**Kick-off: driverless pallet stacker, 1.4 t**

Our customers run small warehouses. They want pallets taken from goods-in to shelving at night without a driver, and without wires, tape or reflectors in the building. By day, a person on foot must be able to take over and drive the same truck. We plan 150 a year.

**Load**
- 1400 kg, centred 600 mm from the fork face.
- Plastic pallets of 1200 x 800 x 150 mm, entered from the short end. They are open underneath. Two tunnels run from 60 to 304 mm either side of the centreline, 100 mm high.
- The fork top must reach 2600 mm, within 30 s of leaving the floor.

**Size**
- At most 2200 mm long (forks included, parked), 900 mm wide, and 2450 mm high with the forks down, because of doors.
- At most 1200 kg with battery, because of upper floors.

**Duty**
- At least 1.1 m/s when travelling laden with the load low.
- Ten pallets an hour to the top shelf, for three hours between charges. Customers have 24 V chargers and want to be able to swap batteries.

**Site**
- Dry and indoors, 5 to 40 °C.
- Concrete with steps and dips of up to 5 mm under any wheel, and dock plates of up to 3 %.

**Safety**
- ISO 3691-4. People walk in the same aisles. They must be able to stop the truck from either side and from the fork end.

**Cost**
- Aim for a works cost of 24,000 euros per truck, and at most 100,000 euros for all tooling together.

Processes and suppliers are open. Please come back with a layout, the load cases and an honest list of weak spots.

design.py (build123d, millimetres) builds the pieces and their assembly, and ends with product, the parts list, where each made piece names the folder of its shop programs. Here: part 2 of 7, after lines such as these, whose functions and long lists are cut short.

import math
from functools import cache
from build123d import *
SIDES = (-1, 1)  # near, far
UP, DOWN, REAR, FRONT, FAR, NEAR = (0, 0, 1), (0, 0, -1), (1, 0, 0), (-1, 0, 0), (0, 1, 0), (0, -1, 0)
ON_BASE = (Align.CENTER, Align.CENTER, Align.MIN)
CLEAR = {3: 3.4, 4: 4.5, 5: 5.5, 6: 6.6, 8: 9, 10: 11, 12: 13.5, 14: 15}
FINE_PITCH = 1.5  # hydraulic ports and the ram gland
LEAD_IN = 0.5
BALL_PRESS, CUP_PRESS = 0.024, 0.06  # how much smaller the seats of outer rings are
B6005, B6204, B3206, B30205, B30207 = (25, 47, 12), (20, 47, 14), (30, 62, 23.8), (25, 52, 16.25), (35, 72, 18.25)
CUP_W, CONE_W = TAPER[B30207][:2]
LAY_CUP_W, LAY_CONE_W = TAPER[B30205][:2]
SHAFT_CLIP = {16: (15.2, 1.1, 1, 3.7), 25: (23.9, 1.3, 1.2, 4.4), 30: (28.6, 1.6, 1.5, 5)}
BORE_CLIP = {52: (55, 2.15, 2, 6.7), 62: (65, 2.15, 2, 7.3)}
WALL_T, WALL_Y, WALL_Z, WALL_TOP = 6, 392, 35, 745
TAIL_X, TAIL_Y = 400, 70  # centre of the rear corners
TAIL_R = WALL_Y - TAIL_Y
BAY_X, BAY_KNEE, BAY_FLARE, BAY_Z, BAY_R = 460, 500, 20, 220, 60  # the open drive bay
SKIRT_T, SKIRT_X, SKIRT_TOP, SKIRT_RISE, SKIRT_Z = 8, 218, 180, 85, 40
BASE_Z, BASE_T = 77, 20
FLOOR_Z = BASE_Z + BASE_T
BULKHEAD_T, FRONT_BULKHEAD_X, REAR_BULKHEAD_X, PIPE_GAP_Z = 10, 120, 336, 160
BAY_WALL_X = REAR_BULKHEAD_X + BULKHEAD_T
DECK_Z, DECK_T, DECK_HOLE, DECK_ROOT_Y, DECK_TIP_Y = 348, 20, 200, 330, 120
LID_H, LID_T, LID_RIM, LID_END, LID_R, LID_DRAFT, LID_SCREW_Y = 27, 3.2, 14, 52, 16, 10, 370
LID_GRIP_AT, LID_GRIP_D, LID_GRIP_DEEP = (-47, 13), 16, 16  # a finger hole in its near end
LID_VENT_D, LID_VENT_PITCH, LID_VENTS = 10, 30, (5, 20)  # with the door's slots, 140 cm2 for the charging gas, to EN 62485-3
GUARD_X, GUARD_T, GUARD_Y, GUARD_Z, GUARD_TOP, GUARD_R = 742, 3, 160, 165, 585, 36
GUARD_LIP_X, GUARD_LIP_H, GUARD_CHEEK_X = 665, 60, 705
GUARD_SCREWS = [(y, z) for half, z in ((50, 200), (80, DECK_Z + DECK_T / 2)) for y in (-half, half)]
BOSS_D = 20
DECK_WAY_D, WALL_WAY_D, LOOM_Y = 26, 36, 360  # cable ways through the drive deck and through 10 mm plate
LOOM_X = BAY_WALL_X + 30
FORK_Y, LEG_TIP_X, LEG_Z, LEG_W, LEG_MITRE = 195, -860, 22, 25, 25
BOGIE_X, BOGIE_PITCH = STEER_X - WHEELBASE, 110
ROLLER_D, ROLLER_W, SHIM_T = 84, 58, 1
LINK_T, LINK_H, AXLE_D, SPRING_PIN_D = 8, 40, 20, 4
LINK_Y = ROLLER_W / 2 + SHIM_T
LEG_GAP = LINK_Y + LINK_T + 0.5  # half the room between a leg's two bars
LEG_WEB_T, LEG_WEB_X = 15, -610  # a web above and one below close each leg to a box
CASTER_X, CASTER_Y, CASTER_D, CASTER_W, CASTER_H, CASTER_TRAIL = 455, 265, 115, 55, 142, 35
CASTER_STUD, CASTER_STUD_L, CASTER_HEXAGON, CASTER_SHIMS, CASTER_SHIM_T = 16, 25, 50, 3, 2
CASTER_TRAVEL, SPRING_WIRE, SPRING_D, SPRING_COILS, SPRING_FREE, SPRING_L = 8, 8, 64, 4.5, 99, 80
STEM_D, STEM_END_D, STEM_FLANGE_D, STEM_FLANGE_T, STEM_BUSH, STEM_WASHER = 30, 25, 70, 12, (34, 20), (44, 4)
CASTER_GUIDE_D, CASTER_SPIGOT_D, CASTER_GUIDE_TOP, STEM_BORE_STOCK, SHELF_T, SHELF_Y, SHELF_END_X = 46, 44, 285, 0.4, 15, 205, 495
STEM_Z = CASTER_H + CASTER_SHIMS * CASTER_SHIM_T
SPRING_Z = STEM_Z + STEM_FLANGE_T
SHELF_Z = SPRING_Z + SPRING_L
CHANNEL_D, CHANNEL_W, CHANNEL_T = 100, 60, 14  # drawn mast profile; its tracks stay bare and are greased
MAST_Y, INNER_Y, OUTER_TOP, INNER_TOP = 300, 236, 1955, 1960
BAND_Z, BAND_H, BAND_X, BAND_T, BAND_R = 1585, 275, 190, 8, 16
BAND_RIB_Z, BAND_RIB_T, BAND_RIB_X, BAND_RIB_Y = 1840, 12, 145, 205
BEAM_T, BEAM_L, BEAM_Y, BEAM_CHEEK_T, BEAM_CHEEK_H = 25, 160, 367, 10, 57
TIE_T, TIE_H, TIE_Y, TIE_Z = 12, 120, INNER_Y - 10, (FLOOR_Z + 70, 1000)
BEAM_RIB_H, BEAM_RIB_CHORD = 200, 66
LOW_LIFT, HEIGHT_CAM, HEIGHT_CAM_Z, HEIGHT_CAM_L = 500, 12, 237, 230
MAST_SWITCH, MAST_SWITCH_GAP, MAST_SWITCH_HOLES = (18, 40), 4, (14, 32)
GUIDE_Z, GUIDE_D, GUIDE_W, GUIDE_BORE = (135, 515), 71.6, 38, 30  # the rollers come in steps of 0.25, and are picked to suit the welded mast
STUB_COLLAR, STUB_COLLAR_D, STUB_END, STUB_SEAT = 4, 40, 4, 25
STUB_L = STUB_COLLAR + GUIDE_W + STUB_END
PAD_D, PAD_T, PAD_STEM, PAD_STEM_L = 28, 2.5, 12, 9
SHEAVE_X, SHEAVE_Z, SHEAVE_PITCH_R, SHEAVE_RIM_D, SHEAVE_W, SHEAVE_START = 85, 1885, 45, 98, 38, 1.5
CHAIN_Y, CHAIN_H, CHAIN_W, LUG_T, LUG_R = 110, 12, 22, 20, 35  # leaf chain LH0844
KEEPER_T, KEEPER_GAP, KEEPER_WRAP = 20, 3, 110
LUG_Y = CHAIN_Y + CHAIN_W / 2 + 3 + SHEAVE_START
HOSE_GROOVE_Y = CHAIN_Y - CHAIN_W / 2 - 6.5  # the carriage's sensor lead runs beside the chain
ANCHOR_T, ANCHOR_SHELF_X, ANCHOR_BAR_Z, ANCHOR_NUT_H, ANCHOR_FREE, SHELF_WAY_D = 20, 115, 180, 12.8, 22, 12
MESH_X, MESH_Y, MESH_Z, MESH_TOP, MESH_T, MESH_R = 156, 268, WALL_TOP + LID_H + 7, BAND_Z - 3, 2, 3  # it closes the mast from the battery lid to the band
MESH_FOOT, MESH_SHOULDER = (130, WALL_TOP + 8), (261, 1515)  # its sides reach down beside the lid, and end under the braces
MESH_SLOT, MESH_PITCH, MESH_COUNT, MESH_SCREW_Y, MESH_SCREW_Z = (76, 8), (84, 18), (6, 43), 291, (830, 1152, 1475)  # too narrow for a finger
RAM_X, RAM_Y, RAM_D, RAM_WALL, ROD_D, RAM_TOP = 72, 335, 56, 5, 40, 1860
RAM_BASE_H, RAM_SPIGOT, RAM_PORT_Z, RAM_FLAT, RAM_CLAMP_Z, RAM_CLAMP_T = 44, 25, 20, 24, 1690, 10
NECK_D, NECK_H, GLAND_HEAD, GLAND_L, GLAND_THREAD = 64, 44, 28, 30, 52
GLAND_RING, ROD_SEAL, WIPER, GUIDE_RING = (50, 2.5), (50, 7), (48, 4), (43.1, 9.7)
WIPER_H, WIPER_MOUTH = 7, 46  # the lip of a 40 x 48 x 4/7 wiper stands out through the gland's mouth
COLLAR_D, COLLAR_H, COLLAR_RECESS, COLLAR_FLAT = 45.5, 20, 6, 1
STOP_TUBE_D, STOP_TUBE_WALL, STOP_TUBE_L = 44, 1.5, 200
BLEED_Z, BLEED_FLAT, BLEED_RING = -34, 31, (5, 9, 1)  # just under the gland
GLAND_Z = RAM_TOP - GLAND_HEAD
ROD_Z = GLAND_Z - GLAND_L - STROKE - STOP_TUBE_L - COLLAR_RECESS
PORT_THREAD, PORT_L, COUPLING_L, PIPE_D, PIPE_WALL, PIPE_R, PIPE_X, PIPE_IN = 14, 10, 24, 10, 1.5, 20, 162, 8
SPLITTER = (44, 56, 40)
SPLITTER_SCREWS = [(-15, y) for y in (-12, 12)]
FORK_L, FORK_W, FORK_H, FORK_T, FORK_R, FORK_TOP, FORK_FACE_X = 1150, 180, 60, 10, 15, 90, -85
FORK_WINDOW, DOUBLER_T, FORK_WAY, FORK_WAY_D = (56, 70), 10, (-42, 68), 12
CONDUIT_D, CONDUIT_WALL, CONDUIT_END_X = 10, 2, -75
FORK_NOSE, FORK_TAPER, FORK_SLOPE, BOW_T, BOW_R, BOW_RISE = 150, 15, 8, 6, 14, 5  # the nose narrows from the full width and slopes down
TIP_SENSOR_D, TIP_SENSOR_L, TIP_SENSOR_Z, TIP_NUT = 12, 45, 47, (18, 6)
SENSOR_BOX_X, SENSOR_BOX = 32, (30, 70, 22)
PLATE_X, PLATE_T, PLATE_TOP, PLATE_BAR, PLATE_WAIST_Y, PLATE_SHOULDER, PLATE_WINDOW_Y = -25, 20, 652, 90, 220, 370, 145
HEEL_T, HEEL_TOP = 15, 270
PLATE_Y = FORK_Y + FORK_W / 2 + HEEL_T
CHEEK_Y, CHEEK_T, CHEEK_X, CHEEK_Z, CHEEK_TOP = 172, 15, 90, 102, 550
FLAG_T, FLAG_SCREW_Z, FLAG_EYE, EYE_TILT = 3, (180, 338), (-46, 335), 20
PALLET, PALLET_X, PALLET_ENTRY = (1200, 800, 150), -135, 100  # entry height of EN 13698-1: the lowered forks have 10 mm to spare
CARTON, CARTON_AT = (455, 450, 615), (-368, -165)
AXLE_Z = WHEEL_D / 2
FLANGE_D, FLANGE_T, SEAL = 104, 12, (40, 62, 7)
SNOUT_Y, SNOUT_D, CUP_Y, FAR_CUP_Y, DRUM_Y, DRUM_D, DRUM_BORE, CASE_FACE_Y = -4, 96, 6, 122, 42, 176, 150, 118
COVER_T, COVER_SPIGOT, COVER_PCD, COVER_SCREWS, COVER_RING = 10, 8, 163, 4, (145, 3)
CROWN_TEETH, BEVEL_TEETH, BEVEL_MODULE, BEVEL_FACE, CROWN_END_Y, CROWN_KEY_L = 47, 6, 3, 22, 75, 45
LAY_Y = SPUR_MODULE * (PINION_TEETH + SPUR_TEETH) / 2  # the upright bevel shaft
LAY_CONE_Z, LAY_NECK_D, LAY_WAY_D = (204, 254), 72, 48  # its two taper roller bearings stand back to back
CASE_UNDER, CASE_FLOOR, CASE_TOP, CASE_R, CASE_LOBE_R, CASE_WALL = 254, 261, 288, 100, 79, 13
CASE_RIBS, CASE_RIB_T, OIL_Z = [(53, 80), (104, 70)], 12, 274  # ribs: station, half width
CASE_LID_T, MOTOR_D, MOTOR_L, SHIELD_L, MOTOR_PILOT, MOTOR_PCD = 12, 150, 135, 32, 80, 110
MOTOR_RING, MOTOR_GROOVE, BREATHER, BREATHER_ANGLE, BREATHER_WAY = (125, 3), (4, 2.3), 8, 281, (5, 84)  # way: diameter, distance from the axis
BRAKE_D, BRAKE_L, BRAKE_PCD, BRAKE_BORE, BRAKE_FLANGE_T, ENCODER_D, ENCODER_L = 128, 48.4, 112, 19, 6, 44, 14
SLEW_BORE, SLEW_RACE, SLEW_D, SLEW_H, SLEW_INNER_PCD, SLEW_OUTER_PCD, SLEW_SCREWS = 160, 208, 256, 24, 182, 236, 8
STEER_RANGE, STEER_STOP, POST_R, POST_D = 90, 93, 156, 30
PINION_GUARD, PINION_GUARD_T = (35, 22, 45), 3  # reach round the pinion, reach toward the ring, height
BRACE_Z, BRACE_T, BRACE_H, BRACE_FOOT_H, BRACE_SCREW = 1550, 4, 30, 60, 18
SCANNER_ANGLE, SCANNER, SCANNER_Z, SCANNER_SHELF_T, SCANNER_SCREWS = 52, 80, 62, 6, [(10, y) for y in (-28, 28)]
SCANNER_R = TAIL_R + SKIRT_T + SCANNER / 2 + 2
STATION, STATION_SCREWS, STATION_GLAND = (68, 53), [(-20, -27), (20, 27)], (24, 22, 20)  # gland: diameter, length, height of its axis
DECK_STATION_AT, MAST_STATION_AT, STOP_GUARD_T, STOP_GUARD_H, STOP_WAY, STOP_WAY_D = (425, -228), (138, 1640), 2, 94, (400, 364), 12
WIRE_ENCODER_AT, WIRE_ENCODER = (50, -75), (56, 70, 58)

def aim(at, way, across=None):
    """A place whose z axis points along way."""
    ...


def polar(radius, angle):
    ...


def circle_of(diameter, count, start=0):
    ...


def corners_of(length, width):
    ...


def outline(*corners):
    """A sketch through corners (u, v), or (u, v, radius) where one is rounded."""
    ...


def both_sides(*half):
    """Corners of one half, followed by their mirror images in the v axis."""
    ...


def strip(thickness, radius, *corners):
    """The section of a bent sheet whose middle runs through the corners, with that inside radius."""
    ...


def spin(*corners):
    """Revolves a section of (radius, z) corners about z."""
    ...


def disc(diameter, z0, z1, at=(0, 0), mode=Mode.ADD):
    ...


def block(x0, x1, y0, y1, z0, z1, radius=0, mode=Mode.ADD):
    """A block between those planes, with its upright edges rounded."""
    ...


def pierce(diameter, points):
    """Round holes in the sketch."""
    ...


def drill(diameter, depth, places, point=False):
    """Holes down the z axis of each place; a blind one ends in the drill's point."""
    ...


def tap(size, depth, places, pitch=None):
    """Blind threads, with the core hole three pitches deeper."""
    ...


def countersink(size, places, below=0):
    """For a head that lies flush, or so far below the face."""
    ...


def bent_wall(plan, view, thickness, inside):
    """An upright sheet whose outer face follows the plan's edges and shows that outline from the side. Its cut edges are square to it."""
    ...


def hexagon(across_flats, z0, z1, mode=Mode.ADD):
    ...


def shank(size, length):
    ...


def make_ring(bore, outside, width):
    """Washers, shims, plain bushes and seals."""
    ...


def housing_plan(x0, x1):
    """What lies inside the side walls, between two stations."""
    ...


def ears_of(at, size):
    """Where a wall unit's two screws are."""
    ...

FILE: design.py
@cache
def make_caster_shelf():
    with BuildPart() as shelf:
        with BuildSketch():
            add(housing_plan(BAY_WALL_X, SHELF_END_X))
            add(outline((0, SHELF_Y), (SHELF_END_X, SHELF_Y, 15), (SHELF_END_X, WALL_Y), (0, WALL_Y)), mode=Mode.INTERSECT)
            pierce(CASTER_SPIGOT_D + 0.2, [(CASTER_X, CASTER_Y)])
            pierce(DECK_WAY_D, [(LOOM_X, LOOM_Y)])
        extrude(amount=SHELF_T / 2, both=True)
    return shelf.part


@cache
def make_pinion_guard():  # keeps fingers from the steering gears' mesh
    reach, back, high = PINION_GUARD
    with BuildPart() as guard:
        extrude(strip(PINION_GUARD_T, 2 * PINION_GUARD_T, (-reach, -back), (-reach, reach), (reach, reach), (reach, -back)), high, dir=DOWN)
    return guard.part


POST_L = DECK_Z - CASE_TOP


@cache
def make_steering_stop():
    with BuildPart() as post:
        disc(POST_D, 0, POST_L)
        chamfer(post.edges().filter_by(GeomType.CIRCLE), 1)
    return post.part


@cache
def make_guard_boss():
    with BuildPart() as boss:
        disc(BOSS_D, 0, GUARD_X - TAIL_X - TAIL_R)
        chamfer(boss.edges().filter_by(GeomType.CIRCLE), LEAD_IN)
        disc(8, 0, GUARD_X - TAIL_X - TAIL_R, mode=Mode.SUBTRACT)
    return boss.part


@cache
def make_guard_back():
    x, z = GUARD_T / 2, GUARD_TOP - GUARD_T / 2
    with BuildPart() as back:
        extrude(Plane.XZ * strip(GUARD_T, GUARD_R, (x, GUARD_Z), (x, z), (GUARD_LIP_X - GUARD_X, z)), GUARD_Y, both=True)
        drill(CLEAR[8], GUARD_T, [aim((GUARD_T, y, z), REAR) for y, z in GUARD_SCREWS])
    return back.part


@cache
def make_guard_cheek():
    lip, edge, foot, top = GUARD_LIP_X - GUARD_X, GUARD_CHEEK_X - GUARD_X, TAIL_X + TAIL_R + 2 - GUARD_X, GUARD_TOP - GUARD_T
    with BuildPart() as cheek:
        with BuildSketch():
            add(outline((0, GUARD_Z), (0, top, GUARD_R), (lip, top), (lip, top - GUARD_LIP_H, 8), (edge, top - GUARD_LIP_H, 15),
                        (edge, BAY_Z + 30, 10), (foot, BAY_Z + 5, 10), (foot, GUARD_Z, 4)))
        extrude(amount=GUARD_T / 2, both=True)
    return cheek.part


LID_L, LID_X = BAY_WALL_X - FRONT_BULKHEAD_X, (BAY_WALL_X + FRONT_BULKHEAD_X) / 2
LID_SCREWS = corners_of(LID_L - BULKHEAD_T, 2 * LID_SCREW_Y)
LID_GRIP = aim((LID_GRIP_AT[0], LID_END - WALL_Y - LID_T, LID_GRIP_AT[1]), NEAR)


def lid_crown(skin):
    """The raised part of the battery lid: its inside for skin 0, its outside for skin LID_T."""
    with BuildPart() as crown:
        with BuildSketch():
            RectangleRounded(LID_L - 2 * (LID_RIM + LID_T - skin), 2 * (WALL_Y - LID_END - LID_T + skin), 30 + skin)
        extrude(amount=LID_H - LID_T + skin, taper=LID_DRAFT)
        fillet(crown.faces().sort_by(Axis.Z)[-1].edges(), LID_R - LID_T + skin)
    return crown.part


@cache
def make_battery_lid():
    with BuildPart() as lid:
        block(-LID_L / 2, LID_L / 2, -WALL_Y, WALL_Y, 0, LID_T)
        add(lid_crown(LID_T))
        add(lid_crown(0), mode=Mode.SUBTRACT)
        drill(CLEAR[4], LID_T, [(x, y, LID_T) for x, y in LID_SCREWS])
        drill(LID_GRIP_D, LID_GRIP_DEEP, [LID_GRIP])
        with Locations((0, 0, LID_H)):
            with GridLocations(LID_VENT_PITCH, LID_VENT_PITCH, *LID_VENTS):
                Cylinder(LID_VENT_D / 2, 3 * LID_T, mode=Mode.SUBTRACT)
    return lid.part


@cache
def make_scanner_shelf():
    with BuildPart() as shelf:
        with BuildSketch():
            add(outline((-SCANNER, -SCANNER / 2), (SCANNER / 2, -SCANNER / 2, 10), (SCANNER / 2, SCANNER / 2, 10), (-SCANNER, SCANNER / 2)))
            pierce(2 * (TAIL_R + SKIRT_T), [(-SCANNER_R, 0)])
            pierce(CLEAR[5], SCANNER_SCREWS)
        extrude(amount=SCANNER_SHELF_T)
    return shelf.part


# ---------------------------------------------------------------- legs, load rollers and casters

LEG_H, ROLLER_Z, LEG_L = BASE_Z - LEG_Z, ROLLER_D / 2, BAY_WALL_X - LEG_TIP_X
PIVOT_L = 2 * (LEG_GAP + LEG_W)


@cache
def make_leg_bar():
    with BuildPart() as bar:
        with BuildSketch(Plane.XZ):
            add(outline((0, 0), (LEG_L, 0), (LEG_L, LEG_H), (LEG_H * math.tan(math.radians(LEG_MITRE)), LEG_H)))
        extrude(amount=LEG_W / 2, both=True)
        drill(AXLE_D, LEG_W, [aim((BOGIE_X - LEG_TIP_X, LEG_W / 2, ROLLER_Z - LEG_Z), FAR)])
        drill(6, LEG_H - (ROLLER_Z - LEG_Z), [(BOGIE_X - LEG_TIP_X, 0, LEG_H)])  # for the set screw that bears in the pivot's groove
    return bar.part


@cache
def make_leg_web():
    with BuildPart() as web:
        block(LEG_WEB_X, BAY_WALL_X, -LEG_GAP, LEG_GAP, 0, LEG_WEB_T)
    return web.part


@cache
def make_bogie_link():
    with BuildPart() as link:
        with BuildSketch():
            SlotCenterToCenter(BOGIE_PITCH, LINK_H)
            pierce(AXLE_D, [(k * BOGIE_PITCH / 2, 0) for k in (-1, 0, 1)])
        extrude(amount=LINK_T / 2, both=True)
        drill(SPRING_PIN_D, LINK_H, [aim((s * BOGIE_PITCH / 2, LINK_H / 2, 0), FAR) for s in SIDES])
    return link.part


@cache
def make_roller_axle():
    with BuildPart() as axle:
        disc(AXLE_D - 0.02, -LINK_Y - LINK_T, LINK_Y + LINK_T)
        chamfer(axle.edges().filter_by(GeomType.CIRCLE), LEAD_IN)
        drill(SPRING_PIN_D, AXLE_D, [aim((0, AXLE_D / 2, s * (LINK_Y + LINK_T / 2)), FAR) for s in SIDES])
    return axle.part


PIVOT_GROOVE_D = 17


@cache
def make_bogie_pivot():
    end, r, seat = PIVOT_L / 2, AXLE_D / 2 - 0.03, LEG_GAP + LEG_W / 2
    half = [(r, seat - 3.5), (PIVOT_GROOVE_D / 2, seat - 3.5), (PIVOT_GROOVE_D / 2, seat + 3.5), (r, seat + 3.5), (r, end - 1), (r - 1, end), (0, end)]
    with BuildPart() as pivot:  # the set screws bear in its two grooves
        spin(*half, *[(u, -z) for u, z in half[::-1]])
    return pivot.part


@cache
def make_load_roller():
    w, seat, bore = ROLLER_W / 2, ROLLER_W / 2 - B6204[2], (B6204[1] - BALL_PRESS) / 2
    with BuildPart() as roller:
        spin((bore, -w), (ROLLER_D / 2, -w, 3), (ROLLER_D / 2, w, 3), (bore, w), (bore, seat), (20, seat), (20, -seat), (bore, -seat))
    return roller.part


CASTER_RACE_D, CASTER_CROWN_Z = 66, CASTER_D + 12


@cache
def make_caster_head():
    with BuildPart() as head:
        disc(CASTER_RACE_D, CASTER_CROWN_Z + 8, CASTER_H - 4)
        hexagon(CASTER_HEXAGON, CASTER_H - 4, CASTER_H)
        spin((0, CASTER_H), (CASTER_STUD / 2, CASTER_H), *[(r, CASTER_H - z) for r, z in shank(CASTER_STUD, CASTER_STUD_L)[::-1]])
        disc(24, CASTER_CROWN_Z - 6, CASTER_CROWN_Z + 8)
        disc(36, CASTER_CROWN_Z - 9, CASTER_CROWN_Z - 6)
    return head.part


@cache
def make_caster_fork():
    cheek = outline((-32, CASTER_CROWN_Z), (CASTER_TRAIL - 16, CASTER_D / 2 - 16, 14), (CASTER_TRAIL + 22, CASTER_D / 2 - 16, 14), (32, CASTER_CROWN_Z))
    with BuildPart() as fork:
        block(-32, 32, -CASTER_W / 2 - 8, CASTER_W / 2 + 8, CASTER_CROWN_Z - 5.9, CASTER_CROWN_Z)
        disc(CASTER_RACE_D, CASTER_CROWN_Z, CASTER_CROWN_Z + 7.95)
        disc(24.1, CASTER_CROWN_Z - 6, CASTER_CROWN_Z + 8, mode=Mode.SUBTRACT)
        for s in SIDES:
            extrude(Plane.XZ.offset(s * (CASTER_W / 2 + 5)) * cheek, 3, both=True)
        with Locations(aim((CASTER_TRAIL, 0, CASTER_D / 2), FAR)):
            Cylinder(7.5, CASTER_W + 24)
    return fork.part


@cache
def make_caster_wheel():
    w, hub = CASTER_W / 2, CASTER_W / 2 + 1.9
    with BuildPart() as wheel:
        spin((7.55, -hub), (16, -hub), (22, 6 - w), (42, 6 - w), (45, -w), (CASTER_D / 2, -w, 5), (CASTER_D / 2, w, 5), (45, w), (42, w - 6), (22, w - 6), (16, hub), (7.55, hub))
    return wheel.part


@cache
def make_caster_shim():  # one is taken out for each 2 mm that the drive tyre wears
    return make_ring(CASTER_STUD + 1, CASTER_HEXAGON, CASTER_SHIM_T)


CASTER_GUIDE_Z, STEM_WASHER_Z = SPRING_Z + CASTER_TRAVEL, CASTER_GUIDE_TOP + CASTER_TRAVEL  # the guide's two ends are the stops
STEM_CLIP_Z = STEM_WASHER_Z + STEM_WASHER[1]


@cache
def make_caster_stem():
    groove, slot, _, _ = SHAFT_CLIP[STEM_END_D]
    r, neck, flange, end = STEM_D / 2 - 0.02, STEM_END_D / 2 - 0.05, STEM_FLANGE_D / 2, STEM_CLIP_Z + slot + 4
    with BuildPart() as stem:
        spin((0, STEM_Z), (flange - 1, STEM_Z), (flange, STEM_Z + 1), (flange, SPRING_Z), (r + 1, SPRING_Z), (r, SPRING_Z + 1), (r, STEM_WASHER_Z - LEAD_IN), (r - LEAD_IN, STEM_WASHER_Z),
             (neck, STEM_WASHER_Z), (neck, STEM_CLIP_Z), (groove / 2, STEM_CLIP_Z), (groove / 2, STEM_CLIP_Z + slot), (neck, STEM_CLIP_Z + slot), (neck, end - 1), (neck - 1, end), (0, end))
        tap(CASTER_STUD, CASTER_STUD_L + 3, [aim((0, 0, STEM_Z), DOWN)])
    return stem.part


@cache
def turned_guide():
    r, spigot, seat, low, high = CASTER_GUIDE_D / 2, CASTER_SPIGOT_D / 2, STEM_BUSH[0] / 2, CASTER_GUIDE_Z, CASTER_GUIDE_TOP
    with BuildPart() as guide:
        spin((seat + LEAD_IN, low), (r - 1, low), (r, low + 1), (r, SHELF_Z), (spigot, SHELF_Z), (spigot, high - LEAD_IN), (spigot - LEAD_IN, high), (seat + LEAD_IN, high),
             (seat - STEM_BORE_STOCK, high - LEAD_IN - STEM_BORE_STOCK), (seat - STEM_BORE_STOCK, low + LEAD_IN + STEM_BORE_STOCK))
    return guide.part


@cache
def make_caster_guide():
    with BuildPart() as guide:
        add(turned_guide())
        disc(STEM_BUSH[0], CASTER_GUIDE_Z, CASTER_GUIDE_TOP, mode=Mode.SUBTRACT)  # one bore for both bushes, finished after welding
    return guide.part


@cache
def make_caster_spring():
    return make_ring(SPRING_D - 2 * SPRING_WIRE, SPRING_D, SPRING_L)


# ---------------------------------------------------------------- mast

def channel(length):
    """Mast channel with its back on y = 0, open toward +y."""
    d, w, t = CHANNEL_D / 2, CHANNEL_W, CHANNEL_T
    extrude(outline(*both_sides((d, 0), (d, w), (d - t, w), (d - t, t))), length, dir=UP)


MAST_FLANGE_SCREWS = [*MESH_SCREW_Z, *[BRACE_Z + s * BRACE_SCREW for s in SIDES]]


def outer_channel(flange):
    """With threads in the flange that faces the drive end."""
    with BuildPart() as upright:
        channel(OUTER_TOP - FLOOR_Z)
        tap(6, CHANNEL_T, [aim((flange[0] * CHANNEL_D / 2, MAST_Y - MESH_SCREW_Y, z - FLOOR_Z), flange) for z in MAST_FLANGE_SCREWS])
    return upright.part


@cache
def make_outer_channel_near():
    return outer_channel(REAR)


@cache
def make_outer_channel_far():
    return outer_channel(FRONT)


@cache
def make_inner_channel():
    with BuildPart() as upright:
        channel(INNER_TOP - FLOOR_Z)
        drill(STUB_SEAT, CHANNEL_T, [aim((0, 0, z - FLOOR_Z), NEAR) for z in GUIDE_Z])
    return upright.part


MAST_STATION = aim((MAST_STATION_AT[0], MAST_Y - 4, MAST_STATION_AT[1]), FAR, FRONT)


@cache
def band_sheet():
    x, y = BAND_X - BAND_T / 2, MAST_Y - BAND_T / 2 - 4
    with BuildPart() as band:
        extrude(strip(BAND_T, BAND_R, (CHANNEL_D, -y), (x, -y), (x, y), (CHANNEL_D, y)), BAND_H, dir=UP)
    return band.part


@cache
def make_mast_band():
    with BuildPart() as band:
        add(band_sheet())
        drill(4, BAND_T, [Pos(0, 0, -BAND_Z) * MAST_STATION * Pos(*at, 0) for at in STATION_SCREWS])  # for the far emergency stop
    return band.part


@cache
def make_anchor_shelf():
    y, back = MAST_Y - BAND_T - 4, BAND_X - BAND_T
    with BuildPart() as shelf:
        with BuildSketch():
            add(outline((ANCHOR_SHELF_X, -y), (back, -y, BAND_R), (back, y, BAND_R), (ANCHOR_SHELF_X, y)))
            pierce(CLEAR[14], [(SHEAVE_X + SHEAVE_PITCH_R, s * CHAIN_Y) for s in SIDES])
            pierce(SHELF_WAY_D, [(SHEAVE_X + SHEAVE_PITCH_R + 30, -HOSE_GROOVE_Y)])
        extrude(amount=ANCHOR_T)
    return shelf.part


@cache
def make_band_rib():  # keeps the heads of the outer channels from twisting under the top rollers
    y, back, flange = MAST_Y - BAND_T - 4, BAND_X - BAND_T, INNER_Y + 4
    with BuildPart() as rib:
        with BuildSketch(Plane.XY.rotated((0, 0, -90))):
            add(outline(*both_sides((y, back, BAND_R), (y, CHANNEL_D), (flange, CHANNEL_D), (flange, CHANNEL_D + 20, 10), (BAND_RIB_Y, BAND_RIB_X, 20))))
        extrude(amount=BAND_RIB_T)
    return rib.part


@cache
def make_ram_clamp():
    reach = RAM_D / 2 + 7
    with BuildPart() as clamp:
        with BuildSketch():
            Circle(reach)
            add(outline(*both_sides((RAM_D / 2, MAST_Y - RAM_Y), (RAM_D / 2, 0))))
            Circle(RAM_D / 2 + 0.3, mode=Mode.SUBTRACT)
        extrude(amount=RAM_CLAMP_T)
    return clamp.part


@cache
def make_top_beam():
    with BuildPart() as beam:
        with BuildSketch():
            add(outline((0, -BEAM_Y, 3), (BEAM_L, -BEAM_Y, 3), (BEAM_L, BEAM_Y, 3), (0, BEAM_Y, 3)))
            pierce(CLEAR[12], [(RAM_X, s * RAM_Y) for s in SIDES])
        extrude(amount=BEAM_T)
    return beam.part


@cache
def make_beam_cheek():
    with BuildPart() as cheek:
        with BuildSketch():
            add(outline((3, 0), (3, -BEAM_CHEEK_H, 5), (CHANNEL_D, -BEAM_CHEEK_H, 20), (BEAM_L - 3, -12, 5), (BEAM_L - 3, 0)))
        extrude(amount=BEAM_CHEEK_T / 2, both=True)
    return cheek.part


@cache
def make_inner_tie():
    with BuildPart() as tie:
        with BuildSketch():
            RectangleRounded(2 * TIE_Y, TIE_H, 6)
        extrude(amount=TIE_T)
    return tie.part


@cache
def make_beam_rib():  # joins beam, lugs and channels, and passes under the sheaves
    with BuildPart() as rib:
        with BuildSketch():
            add(outline(*both_sides((TIE_Y, -BEAM_RIB_H, 20), (TIE_Y, 0), (LUG_Y + LUG_T, 0), (LUG_Y + LUG_T, BEAM_RIB_CHORD - BEAM_RIB_H, 20))))
        extrude(amount=TIE_T)
    return rib.part


@cache
def make_height_cam():
    with BuildPart() as cam:
        Box(HEIGHT_CAM, HEIGHT_CAM, HEIGHT_CAM_L, align=ON_BASE)
    return cam.part


@cache
def make_mast_switch():  # its face is on x = 0
    side, length = MAST_SWITCH
    with BuildPart() as switch:
        block(0, length, -side / 2, side / 2, 0, side, 1)
        drill(5, side, [(x, 0, side) for x in MAST_SWITCH_HOLES])
    return switch.part


@cache
def make_chain_keeper():  # too close over the sheave's rims for a slack chain to climb them
    r = SHEAVE_PITCH_R + CHAIN_H / 2 + KEEPER_GAP
    x, z = polar(r, 90 - KEEPER_WRAP / 2)
    with BuildPart() as keeper:
        with BuildSketch():
            add(outline(*both_sides((x + 6, z, 2), (x + 6, INNER_TOP - SHEAVE_Z))))
            Circle(r, mode=Mode.SUBTRACT)
        extrude(amount=KEEPER_T / 2, both=True)
    return keeper.part


@cache
def make_sheave_lug():
    with BuildPart() as lug:
        with BuildSketch():
            Circle(LUG_R)
            Rectangle(2 * LUG_R, INNER_TOP - SHEAVE_Z, align=(Align.CENTER, Align.MIN))
            Circle(STUB_SEAT / 2, mode=Mode.SUBTRACT)
        extrude(amount=LUG_T)
    return lug.part


def stub(width, spigot_length):
    """A welded axle for a bearing of that width, with its circlip groove."""
    groove, slot, _, _ = SHAFT_CLIP[GUIDE_BORE]
    r, seat, spigot = GUIDE_BORE / 2, STUB_COLLAR + width, STUB_SEAT / 2 - 0.1
    spin((0, -spigot_length), (spigot - 0.3, -spigot_length), (spigot, 0.3 - spigot_length), (spigot, 0), (STUB_COLLAR_D / 2, 0), (STUB_COLLAR_D / 2, STUB_COLLAR), (r, STUB_COLLAR),
         (r, seat), (groove / 2, seat), (groove / 2, seat + slot), (r, seat + slot), (r, seat + STUB_END - LEAD_IN), (r - LEAD_IN, seat + STUB_END), (0, seat + STUB_END))


@cache
def make_stub_axle():  # its spigot fills the channel's web and is dressed flush with it, as the carriage's side pads run over it
    with BuildPart() as axle:
        stub(GUIDE_W, CHANNEL_T)
        drill(PAD_STEM, PAD_STEM_L + 1, [(0, 0, STUB_L)], point=True)
    return axle.part


@cache
def make_sheave_axle():
    with BuildPart() as axle:
        stub(B3206[2], LUG_T - 2)
    return axle.part


@cache
def make_side_pad():
    stem = PAD_STEM / 2 + 0.05
    with BuildPart() as pad:
        spin((0, -PAD_STEM_L), (stem - LEAD_IN, -PAD_STEM_L), (stem, LEAD_IN - PAD_STEM_L), (stem, 0), (PAD_D / 2, 0), (PAD_D / 2, PAD_T - 1), (PAD_D / 2 - 1, PAD_T), (0, PAD_T))
    return pad.part


@cache
def make_sheave():
    groove, slot, _, _ = BORE_CLIP[B3206[1]]
    bore, shoulder = (B3206[1] - BALL_PRESS) / 2, B3206[1] / 2 - 4
    rim, tread, lead = SHEAVE_RIM_D / 2, SHEAVE_PITCH_R - CHAIN_H / 2, SHEAVE_PITCH_R - 3
    seat, clip = STUB_COLLAR - SHEAVE_START, STUB_COLLAR - SHEAVE_START + B3206[2]
    with BuildPart() as sheave:
        spin((shoulder, 0), (rim, 0), (rim, 3), (tread, 3), (tread, 3 + CHAIN_W), (rim, 3 + CHAIN_W), (rim, 6 + CHAIN_W), (lead, 6 + CHAIN_W), (lead, SHEAVE_W - 3),
             (rim, SHEAVE_W - 3), (rim, SHEAVE_W), (bore + LEAD_IN, SHEAVE_W), (bore, SHEAVE_W - LEAD_IN), (bore, clip + slot), (groove / 2, clip + slot), (groove / 2, clip),
             (bore, clip), (bore, seat), (shoulder, seat))
    return sheave.part


ANCHOR_HEAD = 36

@cache
def make_chain_anchor():
    with BuildPart() as anchor:  # z = 0 is the underside of the plate that it stands in
        top = ANCHOR_T + ANCHOR_FREE
        spin(*shank(14, ANCHOR_FREE), (7, top), (0, top))
        block(-9, 9, -12, 12, top, top + ANCHOR_HEAD, 2)
        for y in (-6.2, 2):
            block(-9, 9, y, y + 4.2, top + 14, top + ANCHOR_HEAD, mode=Mode.SUBTRACT)
        with Locations(aim((0, 0, top + ANCHOR_HEAD - 9), FAR)):
            Cylinder(2.5, 27)
    return anchor.part


@cache
def make_mast_guard():
    foot, face, y = MESH_T / 2, MESH_X - CHANNEL_D - MESH_T / 2, MESH_Y - MESH_T / 2
    with BuildPart() as guard:
        extrude(Plane.XY.offset(MESH_FOOT[1]) * strip(MESH_T, MESH_R, (foot, -MAST_Y), (foot, -y), (face, -y), (face, y), (foot, y), (foot, MAST_Y)), MESH_TOP - MESH_FOOT[1], dir=UP)
        block(MESH_FOOT[0] - CHANNEL_D, MESH_X, -MAST_Y, MAST_Y, MESH_FOOT[1], MESH_Z, mode=Mode.SUBTRACT)
        for s in SIDES:
            block(0, MESH_X, s * MESH_SHOULDER[0], s * MAST_Y, MESH_SHOULDER[1], MESH_TOP, mode=Mode.SUBTRACT)
        drill(CLEAR[6], MESH_T, [aim((MESH_T, s * MESH_SCREW_Y, z), REAR) for s in SIDES for z in MESH_SCREW_Z])
        with Locations(Plane((face, 0, (MESH_Z + MESH_TOP) / 2), FAR, REAR)):
            with GridLocations(*MESH_PITCH, *MESH_COUNT):
                Box(*MESH_SLOT, 2 * MESH_T, mode=Mode.SUBTRACT)
    return guard.part


# ---------------------------------------------------------------- plunger rams and their pipes

RAM_BORE, RAM_LAP = RAM_D - 2 * RAM_WALL, 6
RAM_TUBE_Z = FLOOR_Z + RAM_BASE_H
RAM_TUBE_L = GLAND_Z - NECK_H + RAM_LAP - RAM_TUBE_Z
OIL_WAY, PORT_FACE_D, SPANNER_HOLE = 7, 25, 4.5


@cache
def make_ram_base():
    foot, r, lap = RAM_SPIGOT / 2 - 0.15, RAM_D / 2, RAM_BORE / 2 - 0.15
    with BuildPart() as base:
        spin((0, 1 - BASE_T), (foot - 1, 1 - BASE_T), (foot, 2 - BASE_T), (foot, 0), (r, 0), (r, RAM_BASE_H - 3), (r - 3, RAM_BASE_H), (lap, RAM_BASE_H),
             (lap, RAM_BASE_H + RAM_LAP - 1), (lap - 1, RAM_BASE_H + RAM_LAP), (0, RAM_BASE_H + RAM_LAP))
        tap(12, 18, [aim((0, 0, 1 - BASE_T), DOWN)])
        drill(OIL_WAY, RAM_BASE_H + RAM_LAP - RAM_PORT_Z + 4, [(0, 0, RAM_BASE_H + RAM_LAP)], point=True)
        drill(PORT_FACE_D, r - RAM_FLAT, [aim((r, 0, RAM_PORT_Z), REAR)])  # spot face, port M14 x 1.5 to ISO 9974
        tap(PORT_THREAD, PORT_L + 1, [aim((RAM_FLAT, 0, RAM_PORT_Z), REAR)], FINE_PITCH)
        drill(OIL_WAY, RAM_FLAT, [aim((RAM_FLAT, 0, RAM_PORT_Z), REAR)], point=True)
    return base.part


@cache
def make_ram_tube():
    with BuildPart() as tube:
        disc(RAM_D, 0, RAM_TUBE_L)
        disc(RAM_BORE, 0, RAM_TUBE_L, mode=Mode.SUBTRACT)
    return tube.part


GLAND_LAND, GLAND_LAND_D = 7, 54


@cache
def make_ram_neck():
    r, thread, socket = NECK_D / 2, GLAND_THREAD / 2, RAM_D / 2 + 0.1
    with BuildPart() as neck:  # z = 0 is its mouth
        spin((GLAND_LAND_D / 2 + LEAD_IN, 0), (r - LEAD_IN, 0), (r, -LEAD_IN), (r, LEAD_IN - NECK_H), (r - LEAD_IN, -NECK_H), (socket, -NECK_H), (socket, RAM_LAP - NECK_H),
             (thread, RAM_LAP - NECK_H), (thread, -GLAND_LAND), (GLAND_LAND_D / 2, -GLAND_LAND), (GLAND_LAND_D / 2, -LEAD_IN))
        drill(BLEED_RING[1] + 1, r - BLEED_FLAT, [aim((r, 0, BLEED_Z), REAR)])
        drill(BLEED_RING[0], BLEED_FLAT - ROD_D / 2, [aim((BLEED_FLAT, 0, BLEED_Z), REAR)])
    return neck.part


WIPER_Z, ROD_SEAL_Z, GUIDE_RING_Z, GLAND_RING_Z = GLAND_HEAD - 6, 6, -20, -3.6


@cache
def make_ram_gland():
    r, thread, bore, relief, land = NECK_D / 2, GLAND_THREAD / 2, ROD_D / 2 + 0.25, GLAND_RING[0] / 2, GLAND_LAND_D / 2 - 0.05
    wiper_seat = [(WIPER_MOUTH / 2, GLAND_HEAD), (WIPER_MOUTH / 2, WIPER_Z + WIPER[1]), (WIPER[0] / 2, WIPER_Z + WIPER[1]), (WIPER[0] / 2, WIPER_Z), (bore, WIPER_Z)]
    grooves = [corner for z, (d, w) in ((ROD_SEAL_Z, (ROD_SEAL[0], ROD_SEAL[1] + 1)), (GUIDE_RING_Z, GUIDE_RING))
               for corner in ((bore, z + w), (d / 2, z + w), (d / 2, z), (bore, z))]
    with BuildPart() as gland:  # z = 0 seats on the neck
        spin((bore, -GLAND_L), (thread - 1.2, -GLAND_L), (thread, 1.2 - GLAND_L), (thread, -GLAND_LAND - 3), (relief, -GLAND_LAND - 3), (relief, 0.2 - GLAND_LAND),
             (land, 0.2 - GLAND_LAND), (land, GLAND_RING_Z - 1.6), (relief, GLAND_RING_Z - 1.6), (relief, GLAND_RING_Z + 1.6), (land, GLAND_RING_Z + 1.6), (land, 0), (r, 0),
             (r, GLAND_HEAD - 1.5), (r - 1.5, GLAND_HEAD), *wiper_seat, *grooves)
        drill(SPANNER_HOLE, 5, [(x, y, GLAND_HEAD) for x, y in circle_of(55, 2)], point=True)  # for a pin spanner
    return gland.part


@cache
def make_wiper():
    bore, outside, foot, root = ROD_D / 2, WIPER[0] / 2, WIPER[1], WIPER_MOUTH / 2 - 0.2
    with BuildPart() as wiper:  # its lip up and closed in, as it is before fitting
        spin((bore + 0.5, 0), (outside, 0), (outside, foot), (root, foot), (bore + 0.7, WIPER_H), (bore - 0.3, WIPER_H), (bore + 0.5, foot))
    return wiper.part


@cache
def make_rod_seal():
    bore, outside, high = ROD_D / 2, ROD_SEAL[0] / 2, ROD_SEAL[1]
    with BuildPart() as seal:  # U-cup, its lips down and spread as they are before fitting
        spin((bore - 0.4, 0), (bore + 1.2, 0), (bore + 2.5, high / 2), (outside - 1.2, 0), (outside + 0.4, 0), (outside + 0.4, 1), (outside, high), (bore, high), (bore - 0.4, 1))
    return seal.part


@cache
def make_guide_ring():
    with BuildPart() as ring:
        add(make_ring(ROD_D + 0.04, *GUIDE_RING))
        block(0, ROD_D, -1, 1, 0, GUIDE_RING[1], mode=Mode.SUBTRACT)
    return ring.part


ROD_L = INNER_TOP - ROD_Z
ROD_LEAD_IN = [(ROD_D / 2, ROD_L - 2), (ROD_D / 2 - LEAD_IN, ROD_L)]


@cache
def make_ram_rod():
    with BuildPart() as rod:
        spin((0, 0), (ROD_D / 2, 0), *ROD_LEAD_IN, (0, ROD_L))
        tap(12, 24, [aim((0, 0, 0), DOWN), (0, 0, ROD_L)])
    return rod.part


@cache
def make_rod_collar():  # centred on the rod's end, it runs in the tube's bore; oil passes its flat
    r, seat, bore = COLLAR_D / 2, ROD_D / 2 + 0.02, CLEAR[12] / 2
    with BuildPart() as collar:
        spin((bore, -COLLAR_H), (r - 1, -COLLAR_H), (r, 1 - COLLAR_H), (r, COLLAR_RECESS - LEAD_IN), (r - LEAD_IN, COLLAR_RECESS), (seat, COLLAR_RECESS), (seat, 0), (bore, 0))
        block(-r, r, r - COLLAR_FLAT, r, -COLLAR_H, COLLAR_RECESS, mode=Mode.SUBTRACT)
    return collar.part


@cache
def make_stop_tube():  # ends the stroke with the collar still far below the guide ring, so that the two guide the rod
    return make_ring(STOP_TUBE_D - 2 * STOP_TUBE_WALL, STOP_TUBE_D, STOP_TUBE_L)


@cache
def make_coupling():
    with BuildPart() as coupling:  # stud M14 x 1.5, cutting ring for 10 mm pipe to ISO 8434-1
        disc(PORT_THREAD, -PORT_L, 0)
        disc(19, 0, 2)
        hexagon(19, 2, 8)
        disc(16, 8, 10)
        hexagon(19, 10, COUPLING_L)
        disc(OIL_WAY, -PORT_L, COUPLING_L, mode=Mode.SUBTRACT)
        disc(PIPE_D, COUPLING_L - PIPE_IN, COUPLING_L, mode=Mode.SUBTRACT)
    return coupling.part


PIPE_START, PIPE_END = RAM_X + RAM_FLAT + COUPLING_L - PIPE_IN - PIPE_X, SPLITTER[1] / 2 + COUPLING_L - PIPE_IN


@cache
def make_ram_pipe():
    with BuildPart() as pipe:
        with BuildLine() as path:
            FilletPolyline((PIPE_START, RAM_Y), (0, RAM_Y), (0, PIPE_END), radius=PIPE_R)
        with BuildSketch(Plane((PIPE_START, RAM_Y, 0), z_dir=REAR)):
            Circle(PIPE_D / 2)
            Circle(PIPE_D / 2 - PIPE_WALL, mode=Mode.SUBTRACT)
        sweep(path=path.line)
    return pipe.part


SPLITTER_PORTS = [aim((0, s * SPLITTER[1] / 2, RAM_PORT_Z), (0, s, 0)) for s in SIDES] + [aim((SPLITTER[0] / 2, 0, RAM_PORT_Z), REAR)]


@cache
def make_splitter():
    with BuildPart() as splitter:
        Box(*SPLITTER, align=ON_BASE)
        tap(PORT_THREAD, PORT_L + 1, SPLITTER_PORTS, FINE_PITCH)
        drill(OIL_WAY, SPLITTER[1], SPLITTER_PORTS[:1])
        drill(OIL_WAY, SPLITTER[0] / 2, SPLITTER_PORTS[2:], point=True)
        drill(CLEAR[6], SPLITTER[2], [(x, y, SPLITTER[2]) for x, y in SPLITTER_SCREWS])
    return splitter.part


# ---------------------------------------------------------------- carriage and forks

FORK_Z, FORK_TIP_X, PLATE_BACK = FORK_TOP - FORK_H, FORK_FACE_X - FORK_L, PLATE_X + PLATE_T
FORK_NOSE_X, FORK_UNDER, DOUBLER_H, DOUBLER_Y = FORK_TIP_X + FORK_NOSE, FORK_TOP - FORK_T, FORK_H - FORK_T - FORK_R - CONDUIT_D, FORK_W / 2 - FORK_T - DOUBLER_T / 2
CONDUIT_Z, CONDUIT_L = FORK_Z + DOUBLER_H + CONDUIT_D / 2, CONDUIT_END_X - FORK_NOSE_X
PALLET_Z, SENSOR_BOX_SCREWS = FORK_TOP - PALLET_ENTRY, ears_of((SENSOR_BOX_X, 0), SENSOR_BOX)


@cache
def make_carriage_plate():
    leg, bar = LEG_GAP + LEG_W + 4, PLATE_TOP - PLATE_BAR
    with BuildPart() as plate:
        with BuildSketch():
            add(outline(*both_sides((FORK_Y - leg, FORK_Z), (FORK_Y - leg, BASE_Z + 5, 4), (FORK_Y + leg, BASE_Z + 5, 4), (FORK_Y + leg, FORK_Z), (PLATE_Y, FORK_Z),
                                    (PLATE_Y, PLATE_SHOULDER, 10), (PLATE_WAIST_Y, PLATE_SHOULDER, 20), (PLATE_WAIST_Y, bar, 20), (PLATE_Y, bar, 10), (PLATE_Y, PLATE_TOP, 10))))
            add(outline(*both_sides((PLATE_WINDOW_Y, HEEL_TOP + 20, 25), (PLATE_WINDOW_Y, bar, 25))), mode=Mode.SUBTRACT)
        extrude(amount=PLATE_T)
        tap(5, 10, [aim((-PLATE_Y, z, PLATE_T / 2), FRONT) for z in FLAG_SCREW_Z])
    return plate.part


@cache
def make_carriage_cheek():
    with BuildPart() as cheek:
        with BuildSketch():
            add(outline((PLATE_BACK, CHEEK_Z), (CHEEK_X, CHEEK_Z, 25), (CHEEK_X, CHEEK_TOP, 25), (PLATE_BACK, CHEEK_TOP)))
            pierce(STUB_SEAT, [(CHANNEL_D / 2, z) for z in GUIDE_Z])
        extrude(amount=CHEEK_T / 2, both=True)
    return cheek.part


@cache
def make_anchor_bar():
    y, x = CHEEK_Y - CHEEK_T, SHEAVE_X - SHEAVE_PITCH_R
    with BuildPart() as bar:
        with BuildSketch():
            add(outline((PLATE_BACK, -y), (x + 30, -y), (x + 30, y), (PLATE_BACK, y)))
            pierce(CLEAR[14], [(x, s * CHAIN_Y) for s in SIDES])
        extrude(amount=ANCHOR_T)
        tap(4, 9, [aim((*WIRE_ENCODER_AT, 0), DOWN), *[(x, y, ANCHOR_T) for x, y in SENSOR_BOX_SCREWS]])
    return bar.part


WIRE_END_L = 10


@cache
def make_wire_end():
    with BuildPart() as end:
        spin(*shank(4, 6), (2, 0), (2, WIRE_END_L), (0, WIRE_END_L))
        hexagon(7, 0, 4)
    return end.part


@cache
def fork_channel():
    y, z = (FORK_W - FORK_T) / 2, FORK_TOP - FORK_T / 2
    with BuildPart() as blade:
        extrude(Plane.YZ.offset(FORK_NOSE_X) * strip(FORK_T, FORK_R, (-y, FORK_Z), (-y, z), (y, z), (y, FORK_Z)), PLATE_X - FORK_NOSE_X, dir=REAR)
        with BuildSketch(Plane.XY.offset(FORK_TOP)):  # the load rollers stand in these windows
            with Locations(*[(BOGIE_X + s * BOGIE_PITCH / 2, 0) for s in SIDES]):
                RectangleRounded(*FORK_WINDOW, 5)
        extrude(amount=-FORK_T, mode=Mode.SUBTRACT)
    return blade.part


@cache
def make_fork():
    with BuildPart() as fork:
        add(fork_channel())
        drill(FORK_WAY_D, 2 * FORK_T, [(*FORK_WAY, FORK_TOP)])  # for the tip sensor's lead
    return fork.part


@cache
def make_fork_doubler():  # inside each flange
    with BuildPart() as bar:
        block(FORK_NOSE_X, PLATE_X, -DOUBLER_T / 2, DOUBLER_T / 2, 0, DOUBLER_H)
    return bar.part


@cache
def make_fork_conduit():  # lies on a doubler, clear of the leg; the tip sensor's lead is threaded through it before it gets its plug
    return make_ring(CONDUIT_D - 2 * CONDUIT_WALL, CONDUIT_D, CONDUIT_L)


BOW_X = -BOW_T * math.sin(math.radians(FORK_TAPER))  # where the bow's outer face begins, from the end of the channel
BOW_TIP_Y = FORK_W / 2 - (FORK_NOSE + BOW_X) * math.tan(math.radians(FORK_TAPER))


@cache
def make_fork_bow():  # the sides and the front of the nose
    front, rise, fall = -FORK_NOSE - 1, BOW_RISE / FORK_NOSE, math.tan(math.radians(FORK_SLOPE))
    with BuildPart() as bow:
        with BuildLine(mode=Mode.PRIVATE) as plan:
            FilletPolyline((BOW_X, -FORK_W / 2), (-FORK_NOSE, -BOW_TIP_Y), (-FORK_NOSE, BOW_TIP_Y), (BOW_X, FORK_W / 2), radius=BOW_R + BOW_T)
        view = outline((0, FORK_Z), (0, FORK_UNDER), (front, FORK_UNDER + front * fall), (front, FORK_Z - front * rise))
        bent_wall(plan.edges(), view, BOW_T, (-FORK_NOSE / 2, 0, 0))
        drill(TIP_SENSOR_D, BOW_T, [aim((-FORK_NOSE, 0, TIP_SENSOR_Z), FRONT)])
    return bow.part


@cache
def make_fork_tip():  # lies on the bow, and leaves half its edge for the weld
    root, tip = FORK_W / 2 - BOW_T / 2, BOW_TIP_Y - BOW_T / 2
    with BuildPart() as plate:
        with BuildSketch():
            add(outline((0, -root, 3), (0, root, 3), (2 - FORK_NOSE, tip, BOW_R + BOW_T / 2), (2 - FORK_NOSE, -tip, BOW_R + BOW_T / 2)))
        extrude(amount=FORK_T)
    return plate.part


@cache
def make_tip_sensor():  # looks along z
    with BuildPart() as sensor:
        spin(*shank(TIP_SENSOR_D, TIP_SENSOR_L), (TIP_SENSOR_D / 2, 0), (4.5, 0), (4.5, -0.5), (0, -0.5))
    return sensor.part


@cache
def make_sensor_box():
    with BuildPart() as box:
        wall_unit(SENSOR_BOX, 4)
    return box.part


@cache
def make_fork_heel():  # its front edge is the fork face, so it never enters the pallet
    with BuildPart() as heel:
        with BuildSketch():
            add(outline((PLATE_X, FORK_Z), (PLATE_X, HEEL_TOP), (PLATE_X - 12, HEEL_TOP, 4), (FORK_FACE_X, FORK_TOP + 50, 40), (FORK_FACE_X, FORK_Z, 6)))
        extrude(amount=HEEL_T / 2, both=True)
    return heel.part


FLAG_SCREW_X = PLATE_X + PLATE_T / 2
EYE, EYE_SCREW = (22, 34, 12), 10
EYE_SCREWS = [(FLAG_EYE[0] + x, FLAG_EYE[1] + z) for x, z in circle_of(2 * EYE_SCREW, 2, 90 - EYE_TILT)]


@cache
def make_switch_flag():
    low, high = FLAG_SCREW_Z[0] - 16, FLAG_SCREW_Z[1] + 18
    with BuildPart() as flag:
        with BuildSketch():
            add(outline((PLATE_BACK, low, 3), (PLATE_BACK, low + 30, 10), (-32, high - 38, 5), (PLATE_BACK, high - 38, 3), (PLATE_BACK, high, 3), (-60, high, 6), (-30, low, 6)))
            pierce(CLEAR[5], [(FLAG_SCREW_X, z) for z in FLAG_SCREW_Z])
            pierce(CLEAR[3], EYE_SCREWS)
        extrude(amount=FLAG_T)
    return flag.part


@cache
def make_pallet_switch():  # looks down at the pallet's edge
    with BuildPart() as switch:
        block(-EYE[0] / 2, EYE[0] / 2, -EYE[1] / 2, EYE[1] / 2, -EYE[2], 0, 2)
        drill(3, 8, [(0, s * EYE_SCREW, 0) for s in SIDES])
        drill(7, 1, [aim((s * 4.5, -EYE[1] / 2, -EYE[2] / 2), NEAR) for s in SIDES])
    return switch.part


@cache
def make_pallet():
    length, width, high = PALLET
    with BuildPart() as pallet:
        block(-length / 2, length / 2, -width / 2, width / 2, 0, high, 25)
        for s in SIDES:
            block(-length / 2, length / 2, s * 182 - 122, s * 182 + 122, 0, PALLET_ENTRY, mode=Mode.SUBTRACT)
            block(s * 245 - 155, s * 245 + 155, -width / 2, width / 2, 22, PALLET_ENTRY, mode=Mode.SUBTRACT)
        with BuildSketch(Plane.XY.offset(high)):
            with GridLocations(58, 122, 19, 6):
                Rectangle(32, 96)
        extrude(amount=PALLET_ENTRY - high, mode=Mode.SUBTRACT)
    return pallet.part


@cache
def make_carton():
    with BuildPart() as carton:
        Box(*CARTON, align=ON_BASE)
        fillet(carton.edges(), 4)
        block(-1, 1, -CARTON[1] / 2, CARTON[1] / 2, CARTON[2] - 4, CARTON[2], mode=Mode.SUBTRACT)
    return carton.part


# ---------------------------------------------------------------- drive unit

ON_AXLE = aim((0, 0, AXLE_Z), FAR)  # its z is the unit's y
CONE_Y, FAR_CONE_Y = CUP_Y + B30207[2], FAR_CUP_Y - B30207[2]  # backs of the two cones
CROWN_Y, SPACER_END_Y = CONE_Y + SHIM_T, FAR_CONE_Y - SHIM_T  # one shim sets the backlash, the other the end play
SHAFT_END_Y, CROWN_KEY_Y = FAR_CONE_Y + CONE_W, (CROWN_Y + CROWN_END_Y) / 2
LAY_TOP, LAY_CUP_Z = LAY_CONE_Z[1], (LAY_CONE_Z[0] + B30205[2], LAY_CONE_Z[1] - B30205[2])  # backs of the two cups
LAY_LEDGE_Z, LAY_CLIP_TOP = LAY_CUP_Z[0] - LAY_CUP_W, LAY_CUP_Z[1] - SHIM_T  # each cup has a circlip behind it; a shim under the upper one sets the preload
LAY_GROOVE_Z = LAY_CUP_Z[0], LAY_CLIP_TOP - BORE_CLIP[B30205[1]][1]
REGISTER_Y = CASE_FACE_Y - COVER_SPIGOT - 4
CASE_SCREWS = [polar(CASE_R - CASE_WALL / 2, 157.5 + 45 * k) for k in range(6)] + [(x, LAY_Y + y) for x, y in (polar(CASE_LOBE_R - CASE_WALL / 2, a) for a in (50, 130))]
CASE_DOWELS = [polar(CASE_R - CASE_WALL / 2, 236), (0, LAY_Y + CASE_LOBE_R - CASE_WALL / 2)]
COVER_HOLES = circle_of(COVER_PCD, COVER_SCREWS, 45)  # on the diagonals their heads swing inside the cover's rim, well clear of the wall
SLEW_INNER_SCREWS = circle_of(SLEW_INNER_PCD, SLEW_SCREWS)
MOTOR_SCREWS, BRAKE_SCREWS, ENCODER_SCREWS = circle_of(MOTOR_PCD, 4, 45), circle_of(BRAKE_PCD, 3, 60), circle_of(ENCODER_D + 10, 2, 90)
DRAIN_AT, OIL_PLUG, OIL_LEVEL = (0, 58), 10, aim((0, -CASE_R, OIL_Z), NEAR)
CASE_DRAFT, CUP_SEAT, LAY_SEAT = 1.5, B30207[1] - CUP_PRESS, B30205[1] - BALL_PRESS
BREATHER_PORT, BREATHER_TAP = Rot(0, 0, BREATHER_ANGLE) * aim((CASE_R, 0, CASE_LID_T / 2), REAR), 14


def case_plan(inset=0):
    """Two circles and their tangents: round the motor, and round the spur wheel."""
    angle = math.degrees(math.asin((CASE_R - CASE_LOBE_R) / LAY_Y))
    x, y = polar(CASE_LOBE_R - inset, angle)
    with BuildSketch() as plan:
        Circle(CASE_R - inset)
        with Locations((0, LAY_Y)):
            Circle(CASE_LOBE_R - inset)
        add(outline(*both_sides(polar(CASE_R - inset, angle), (x, LAY_Y + y))))
    return plan.sketch


def about_axle(*corners):
    with BuildPart() as body:
        spin(*corners)
    return ON_AXLE * body.part


def case_outside(top=CASE_TOP, face=CASE_FACE_Y):
    """The gear case without its hollows. It parts on x = 0."""
    rise = (CASE_R + 5) * math.tan(math.radians(CASE_DRAFT))
    with BuildPart() as case:
        extrude(Plane.XY.offset(CASE_UNDER) * case_plan(), top - CASE_UNDER)
        for s in SIDES:
            extrude(Plane.XZ * outline((0, CASE_UNDER), (s * (CASE_R + 5), CASE_UNDER), (s * (CASE_R + 5), CASE_UNDER + rise)), 2 * CASE_R, both=True, mode=Mode.SUBTRACT)
        add(about_axle((0, SNOUT_Y - 8), (SNOUT_D / 2, SNOUT_Y + 2, 4), (SNOUT_D / 2, DRUM_Y - 8, 8), (DRUM_D / 2, DRUM_Y + 2, 8), (DRUM_D / 2, face), (0, face)))
        disc(LAY_NECK_D, AXLE_Z + 60, CASE_FLOOR, (0, LAY_Y))
        for y, half in CASE_RIBS:
            tip, root = CASE_RIB_T / 2, CASE_RIB_T / 2 + half * math.tan(math.radians(CASE_DRAFT))
            extrude(Pos(0, y, AXLE_Z) * outline((0, -root), (half, -tip), (half, tip), (0, root), (-half, tip), (-half, -tip)), CASE_FLOOR - AXLE_Z, dir=UP)
    return case.part


def case_room():
    """The crown wheel's chamber and the wheel shaft's seats."""
    seal, cup, register, start = SEAL[1] / 2, CUP_SEAT / 2, DRUM_BORE / 2, SNOUT_Y - 10
    return about_axle((0, start), (seal, start), (seal, CUP_Y), (cup, CUP_Y), (cup, CONE_Y), (cup + 3, CONE_Y + 3), (cup + 3, DRUM_Y + 2, 8),
                      (register + 2, DRUM_Y + 10, 5), (register + 2, REGISTER_Y - 4), (register, REGISTER_Y), (register, CASE_FACE_Y), (0, CASE_FACE_Y))


def case_tray(top=CASE_TOP):
    """The spur gears' chamber."""
    with BuildPart() as tray:
        extrude(Plane.XY.offset(CASE_FLOOR) * case_plan(CASE_WALL), top - CASE_FLOOR)
        fillet(tray.faces().sort_by(Axis.Z)[0].edges(), 3)
    return tray.part


@cache
def make_gear_case():
    groove, slot, _, _ = BORE_CLIP[B30205[1]]
    with BuildPart() as case:
        add(case_outside())
        add([case_room(), case_tray()], mode=Mode.SUBTRACT)
        disc(LAY_WAY_D, AXLE_Z + 60, CASE_FLOOR, (0, LAY_Y), Mode.SUBTRACT)
        disc(LAY_SEAT, LAY_LEDGE_Z, CASE_FLOOR, (0, LAY_Y), Mode.SUBTRACT)
        for z in LAY_GROOVE_Z:
            disc(groove, z, z + slot, (0, LAY_Y), Mode.SUBTRACT)
        tap(6, 14, [(x, y, CASE_TOP) for x, y in CASE_SCREWS])
        drill(6, 12, [(x, y, CASE_TOP) for x, y in CASE_DOWELS], point=True)
        tap(6, 14, [ON_AXLE * Pos(x, y, CASE_FACE_Y) for x, y in COVER_HOLES])
        drill(OIL_PLUG, CASE_WALL + 2, [OIL_LEVEL])  # filled up to this hole, the spur gears dip in the oil
    return case.part


@cache
def case_lid_plate():
    with BuildPart() as lid:
        with BuildSketch():
            add(case_plan())
            Circle(MOTOR_PILOT / 2, mode=Mode.SUBTRACT)
            pierce(CLEAR[6], CASE_SCREWS)
            pierce(6, CASE_DOWELS)
            pierce(CLEAR[8], MOTOR_SCREWS)
            pierce(8, SLEW_INNER_SCREWS)
        extrude(amount=CASE_LID_T)
        countersink(6, [(x, y, CASE_LID_T) for x, y in CASE_SCREWS])
        countersink(8, [aim((x, y, 0), DOWN) for x, y in MOTOR_SCREWS])
    return lid.part


@cache
def make_case_lid():  # set on the case with liquid sealant
    width, deep = MOTOR_GROOVE
    with BuildPart() as lid:
        add(case_lid_plate())
        with BuildSketch(Plane.XY.offset(CASE_LID_T)):  # an O-ring under the motor seals its pilot and its screws
            Circle((sum(MOTOR_RING) + width) / 2)
            Circle((sum(MOTOR_RING) - width) / 2, mode=Mode.SUBTRACT)
        extrude(amount=-deep, mode=Mode.SUBTRACT)
        tap(BREATHER, BREATHER_TAP, [BREATHER_PORT], 1)  # the case breathes round a corner, on the side away from the gears
        drill(BREATHER_WAY[0], CASE_LID_T / 2, [aim((*polar(BREATHER_WAY[1], BREATHER_ANGLE), 0), DOWN)], point=True)
    return lid.part


@cache
def make_breather():
    with BuildPart() as plug:
        spin(*shank(BREATHER, 7), (BREATHER / 2, 1), (4.5, 1), (4.5, 13, 1.5), (0, 13))
        hexagon(11, 1, 6)
        drill(3, 17, [aim((0, 0, -7), DOWN)])
        drill(2, 9, [aim((4.5, 0, 8.5), REAR)])
    return plug.part


COVER_GROOVE = (-6.2, -2.2)


@cache
def make_side_cover():
    r, spigot, groove, cup = DRUM_D / 2, DRUM_BORE / 2 - 0.03, COVER_RING[0] / 2 + 0.1, CUP_SEAT / 2
    seat, floor = FAR_CUP_Y - CASE_FACE_Y, SHAFT_END_Y + 15 - CASE_FACE_Y
    with BuildPart() as cover:  # z = 0 seats on the case
        spin((0, floor + 5), (cup + 3, floor + 5), (cup + 10, COVER_T), (r - 1, COVER_T), (r, COVER_T - 1), (r, 0), (spigot, 0), (spigot, COVER_GROOVE[1]), (groove, COVER_GROOVE[1]),
             (groove, COVER_GROOVE[0]), (spigot, COVER_GROOVE[0]), (spigot, LEAD_IN - COVER_SPIGOT), (spigot - LEAD_IN, -COVER_SPIGOT), (cup + 8, -COVER_SPIGOT),
             (cup + 8, seat - CUP_W), (cup + LEAD_IN, seat - CUP_W), (cup, seat - CUP_W + LEAD_IN), (cup, seat), (cup - 6, seat), (cup - 6, seat + 6), (20, seat + 6), (20, floor), (0, floor))
        drill(CLEAR[6], COVER_T, [(x, y, COVER_T) for x, y in COVER_HOLES])
        drill(OIL_PLUG, COVER_T + COVER_SPIGOT, [(*DRAIN_AT, COVER_T)])
    return cover.part
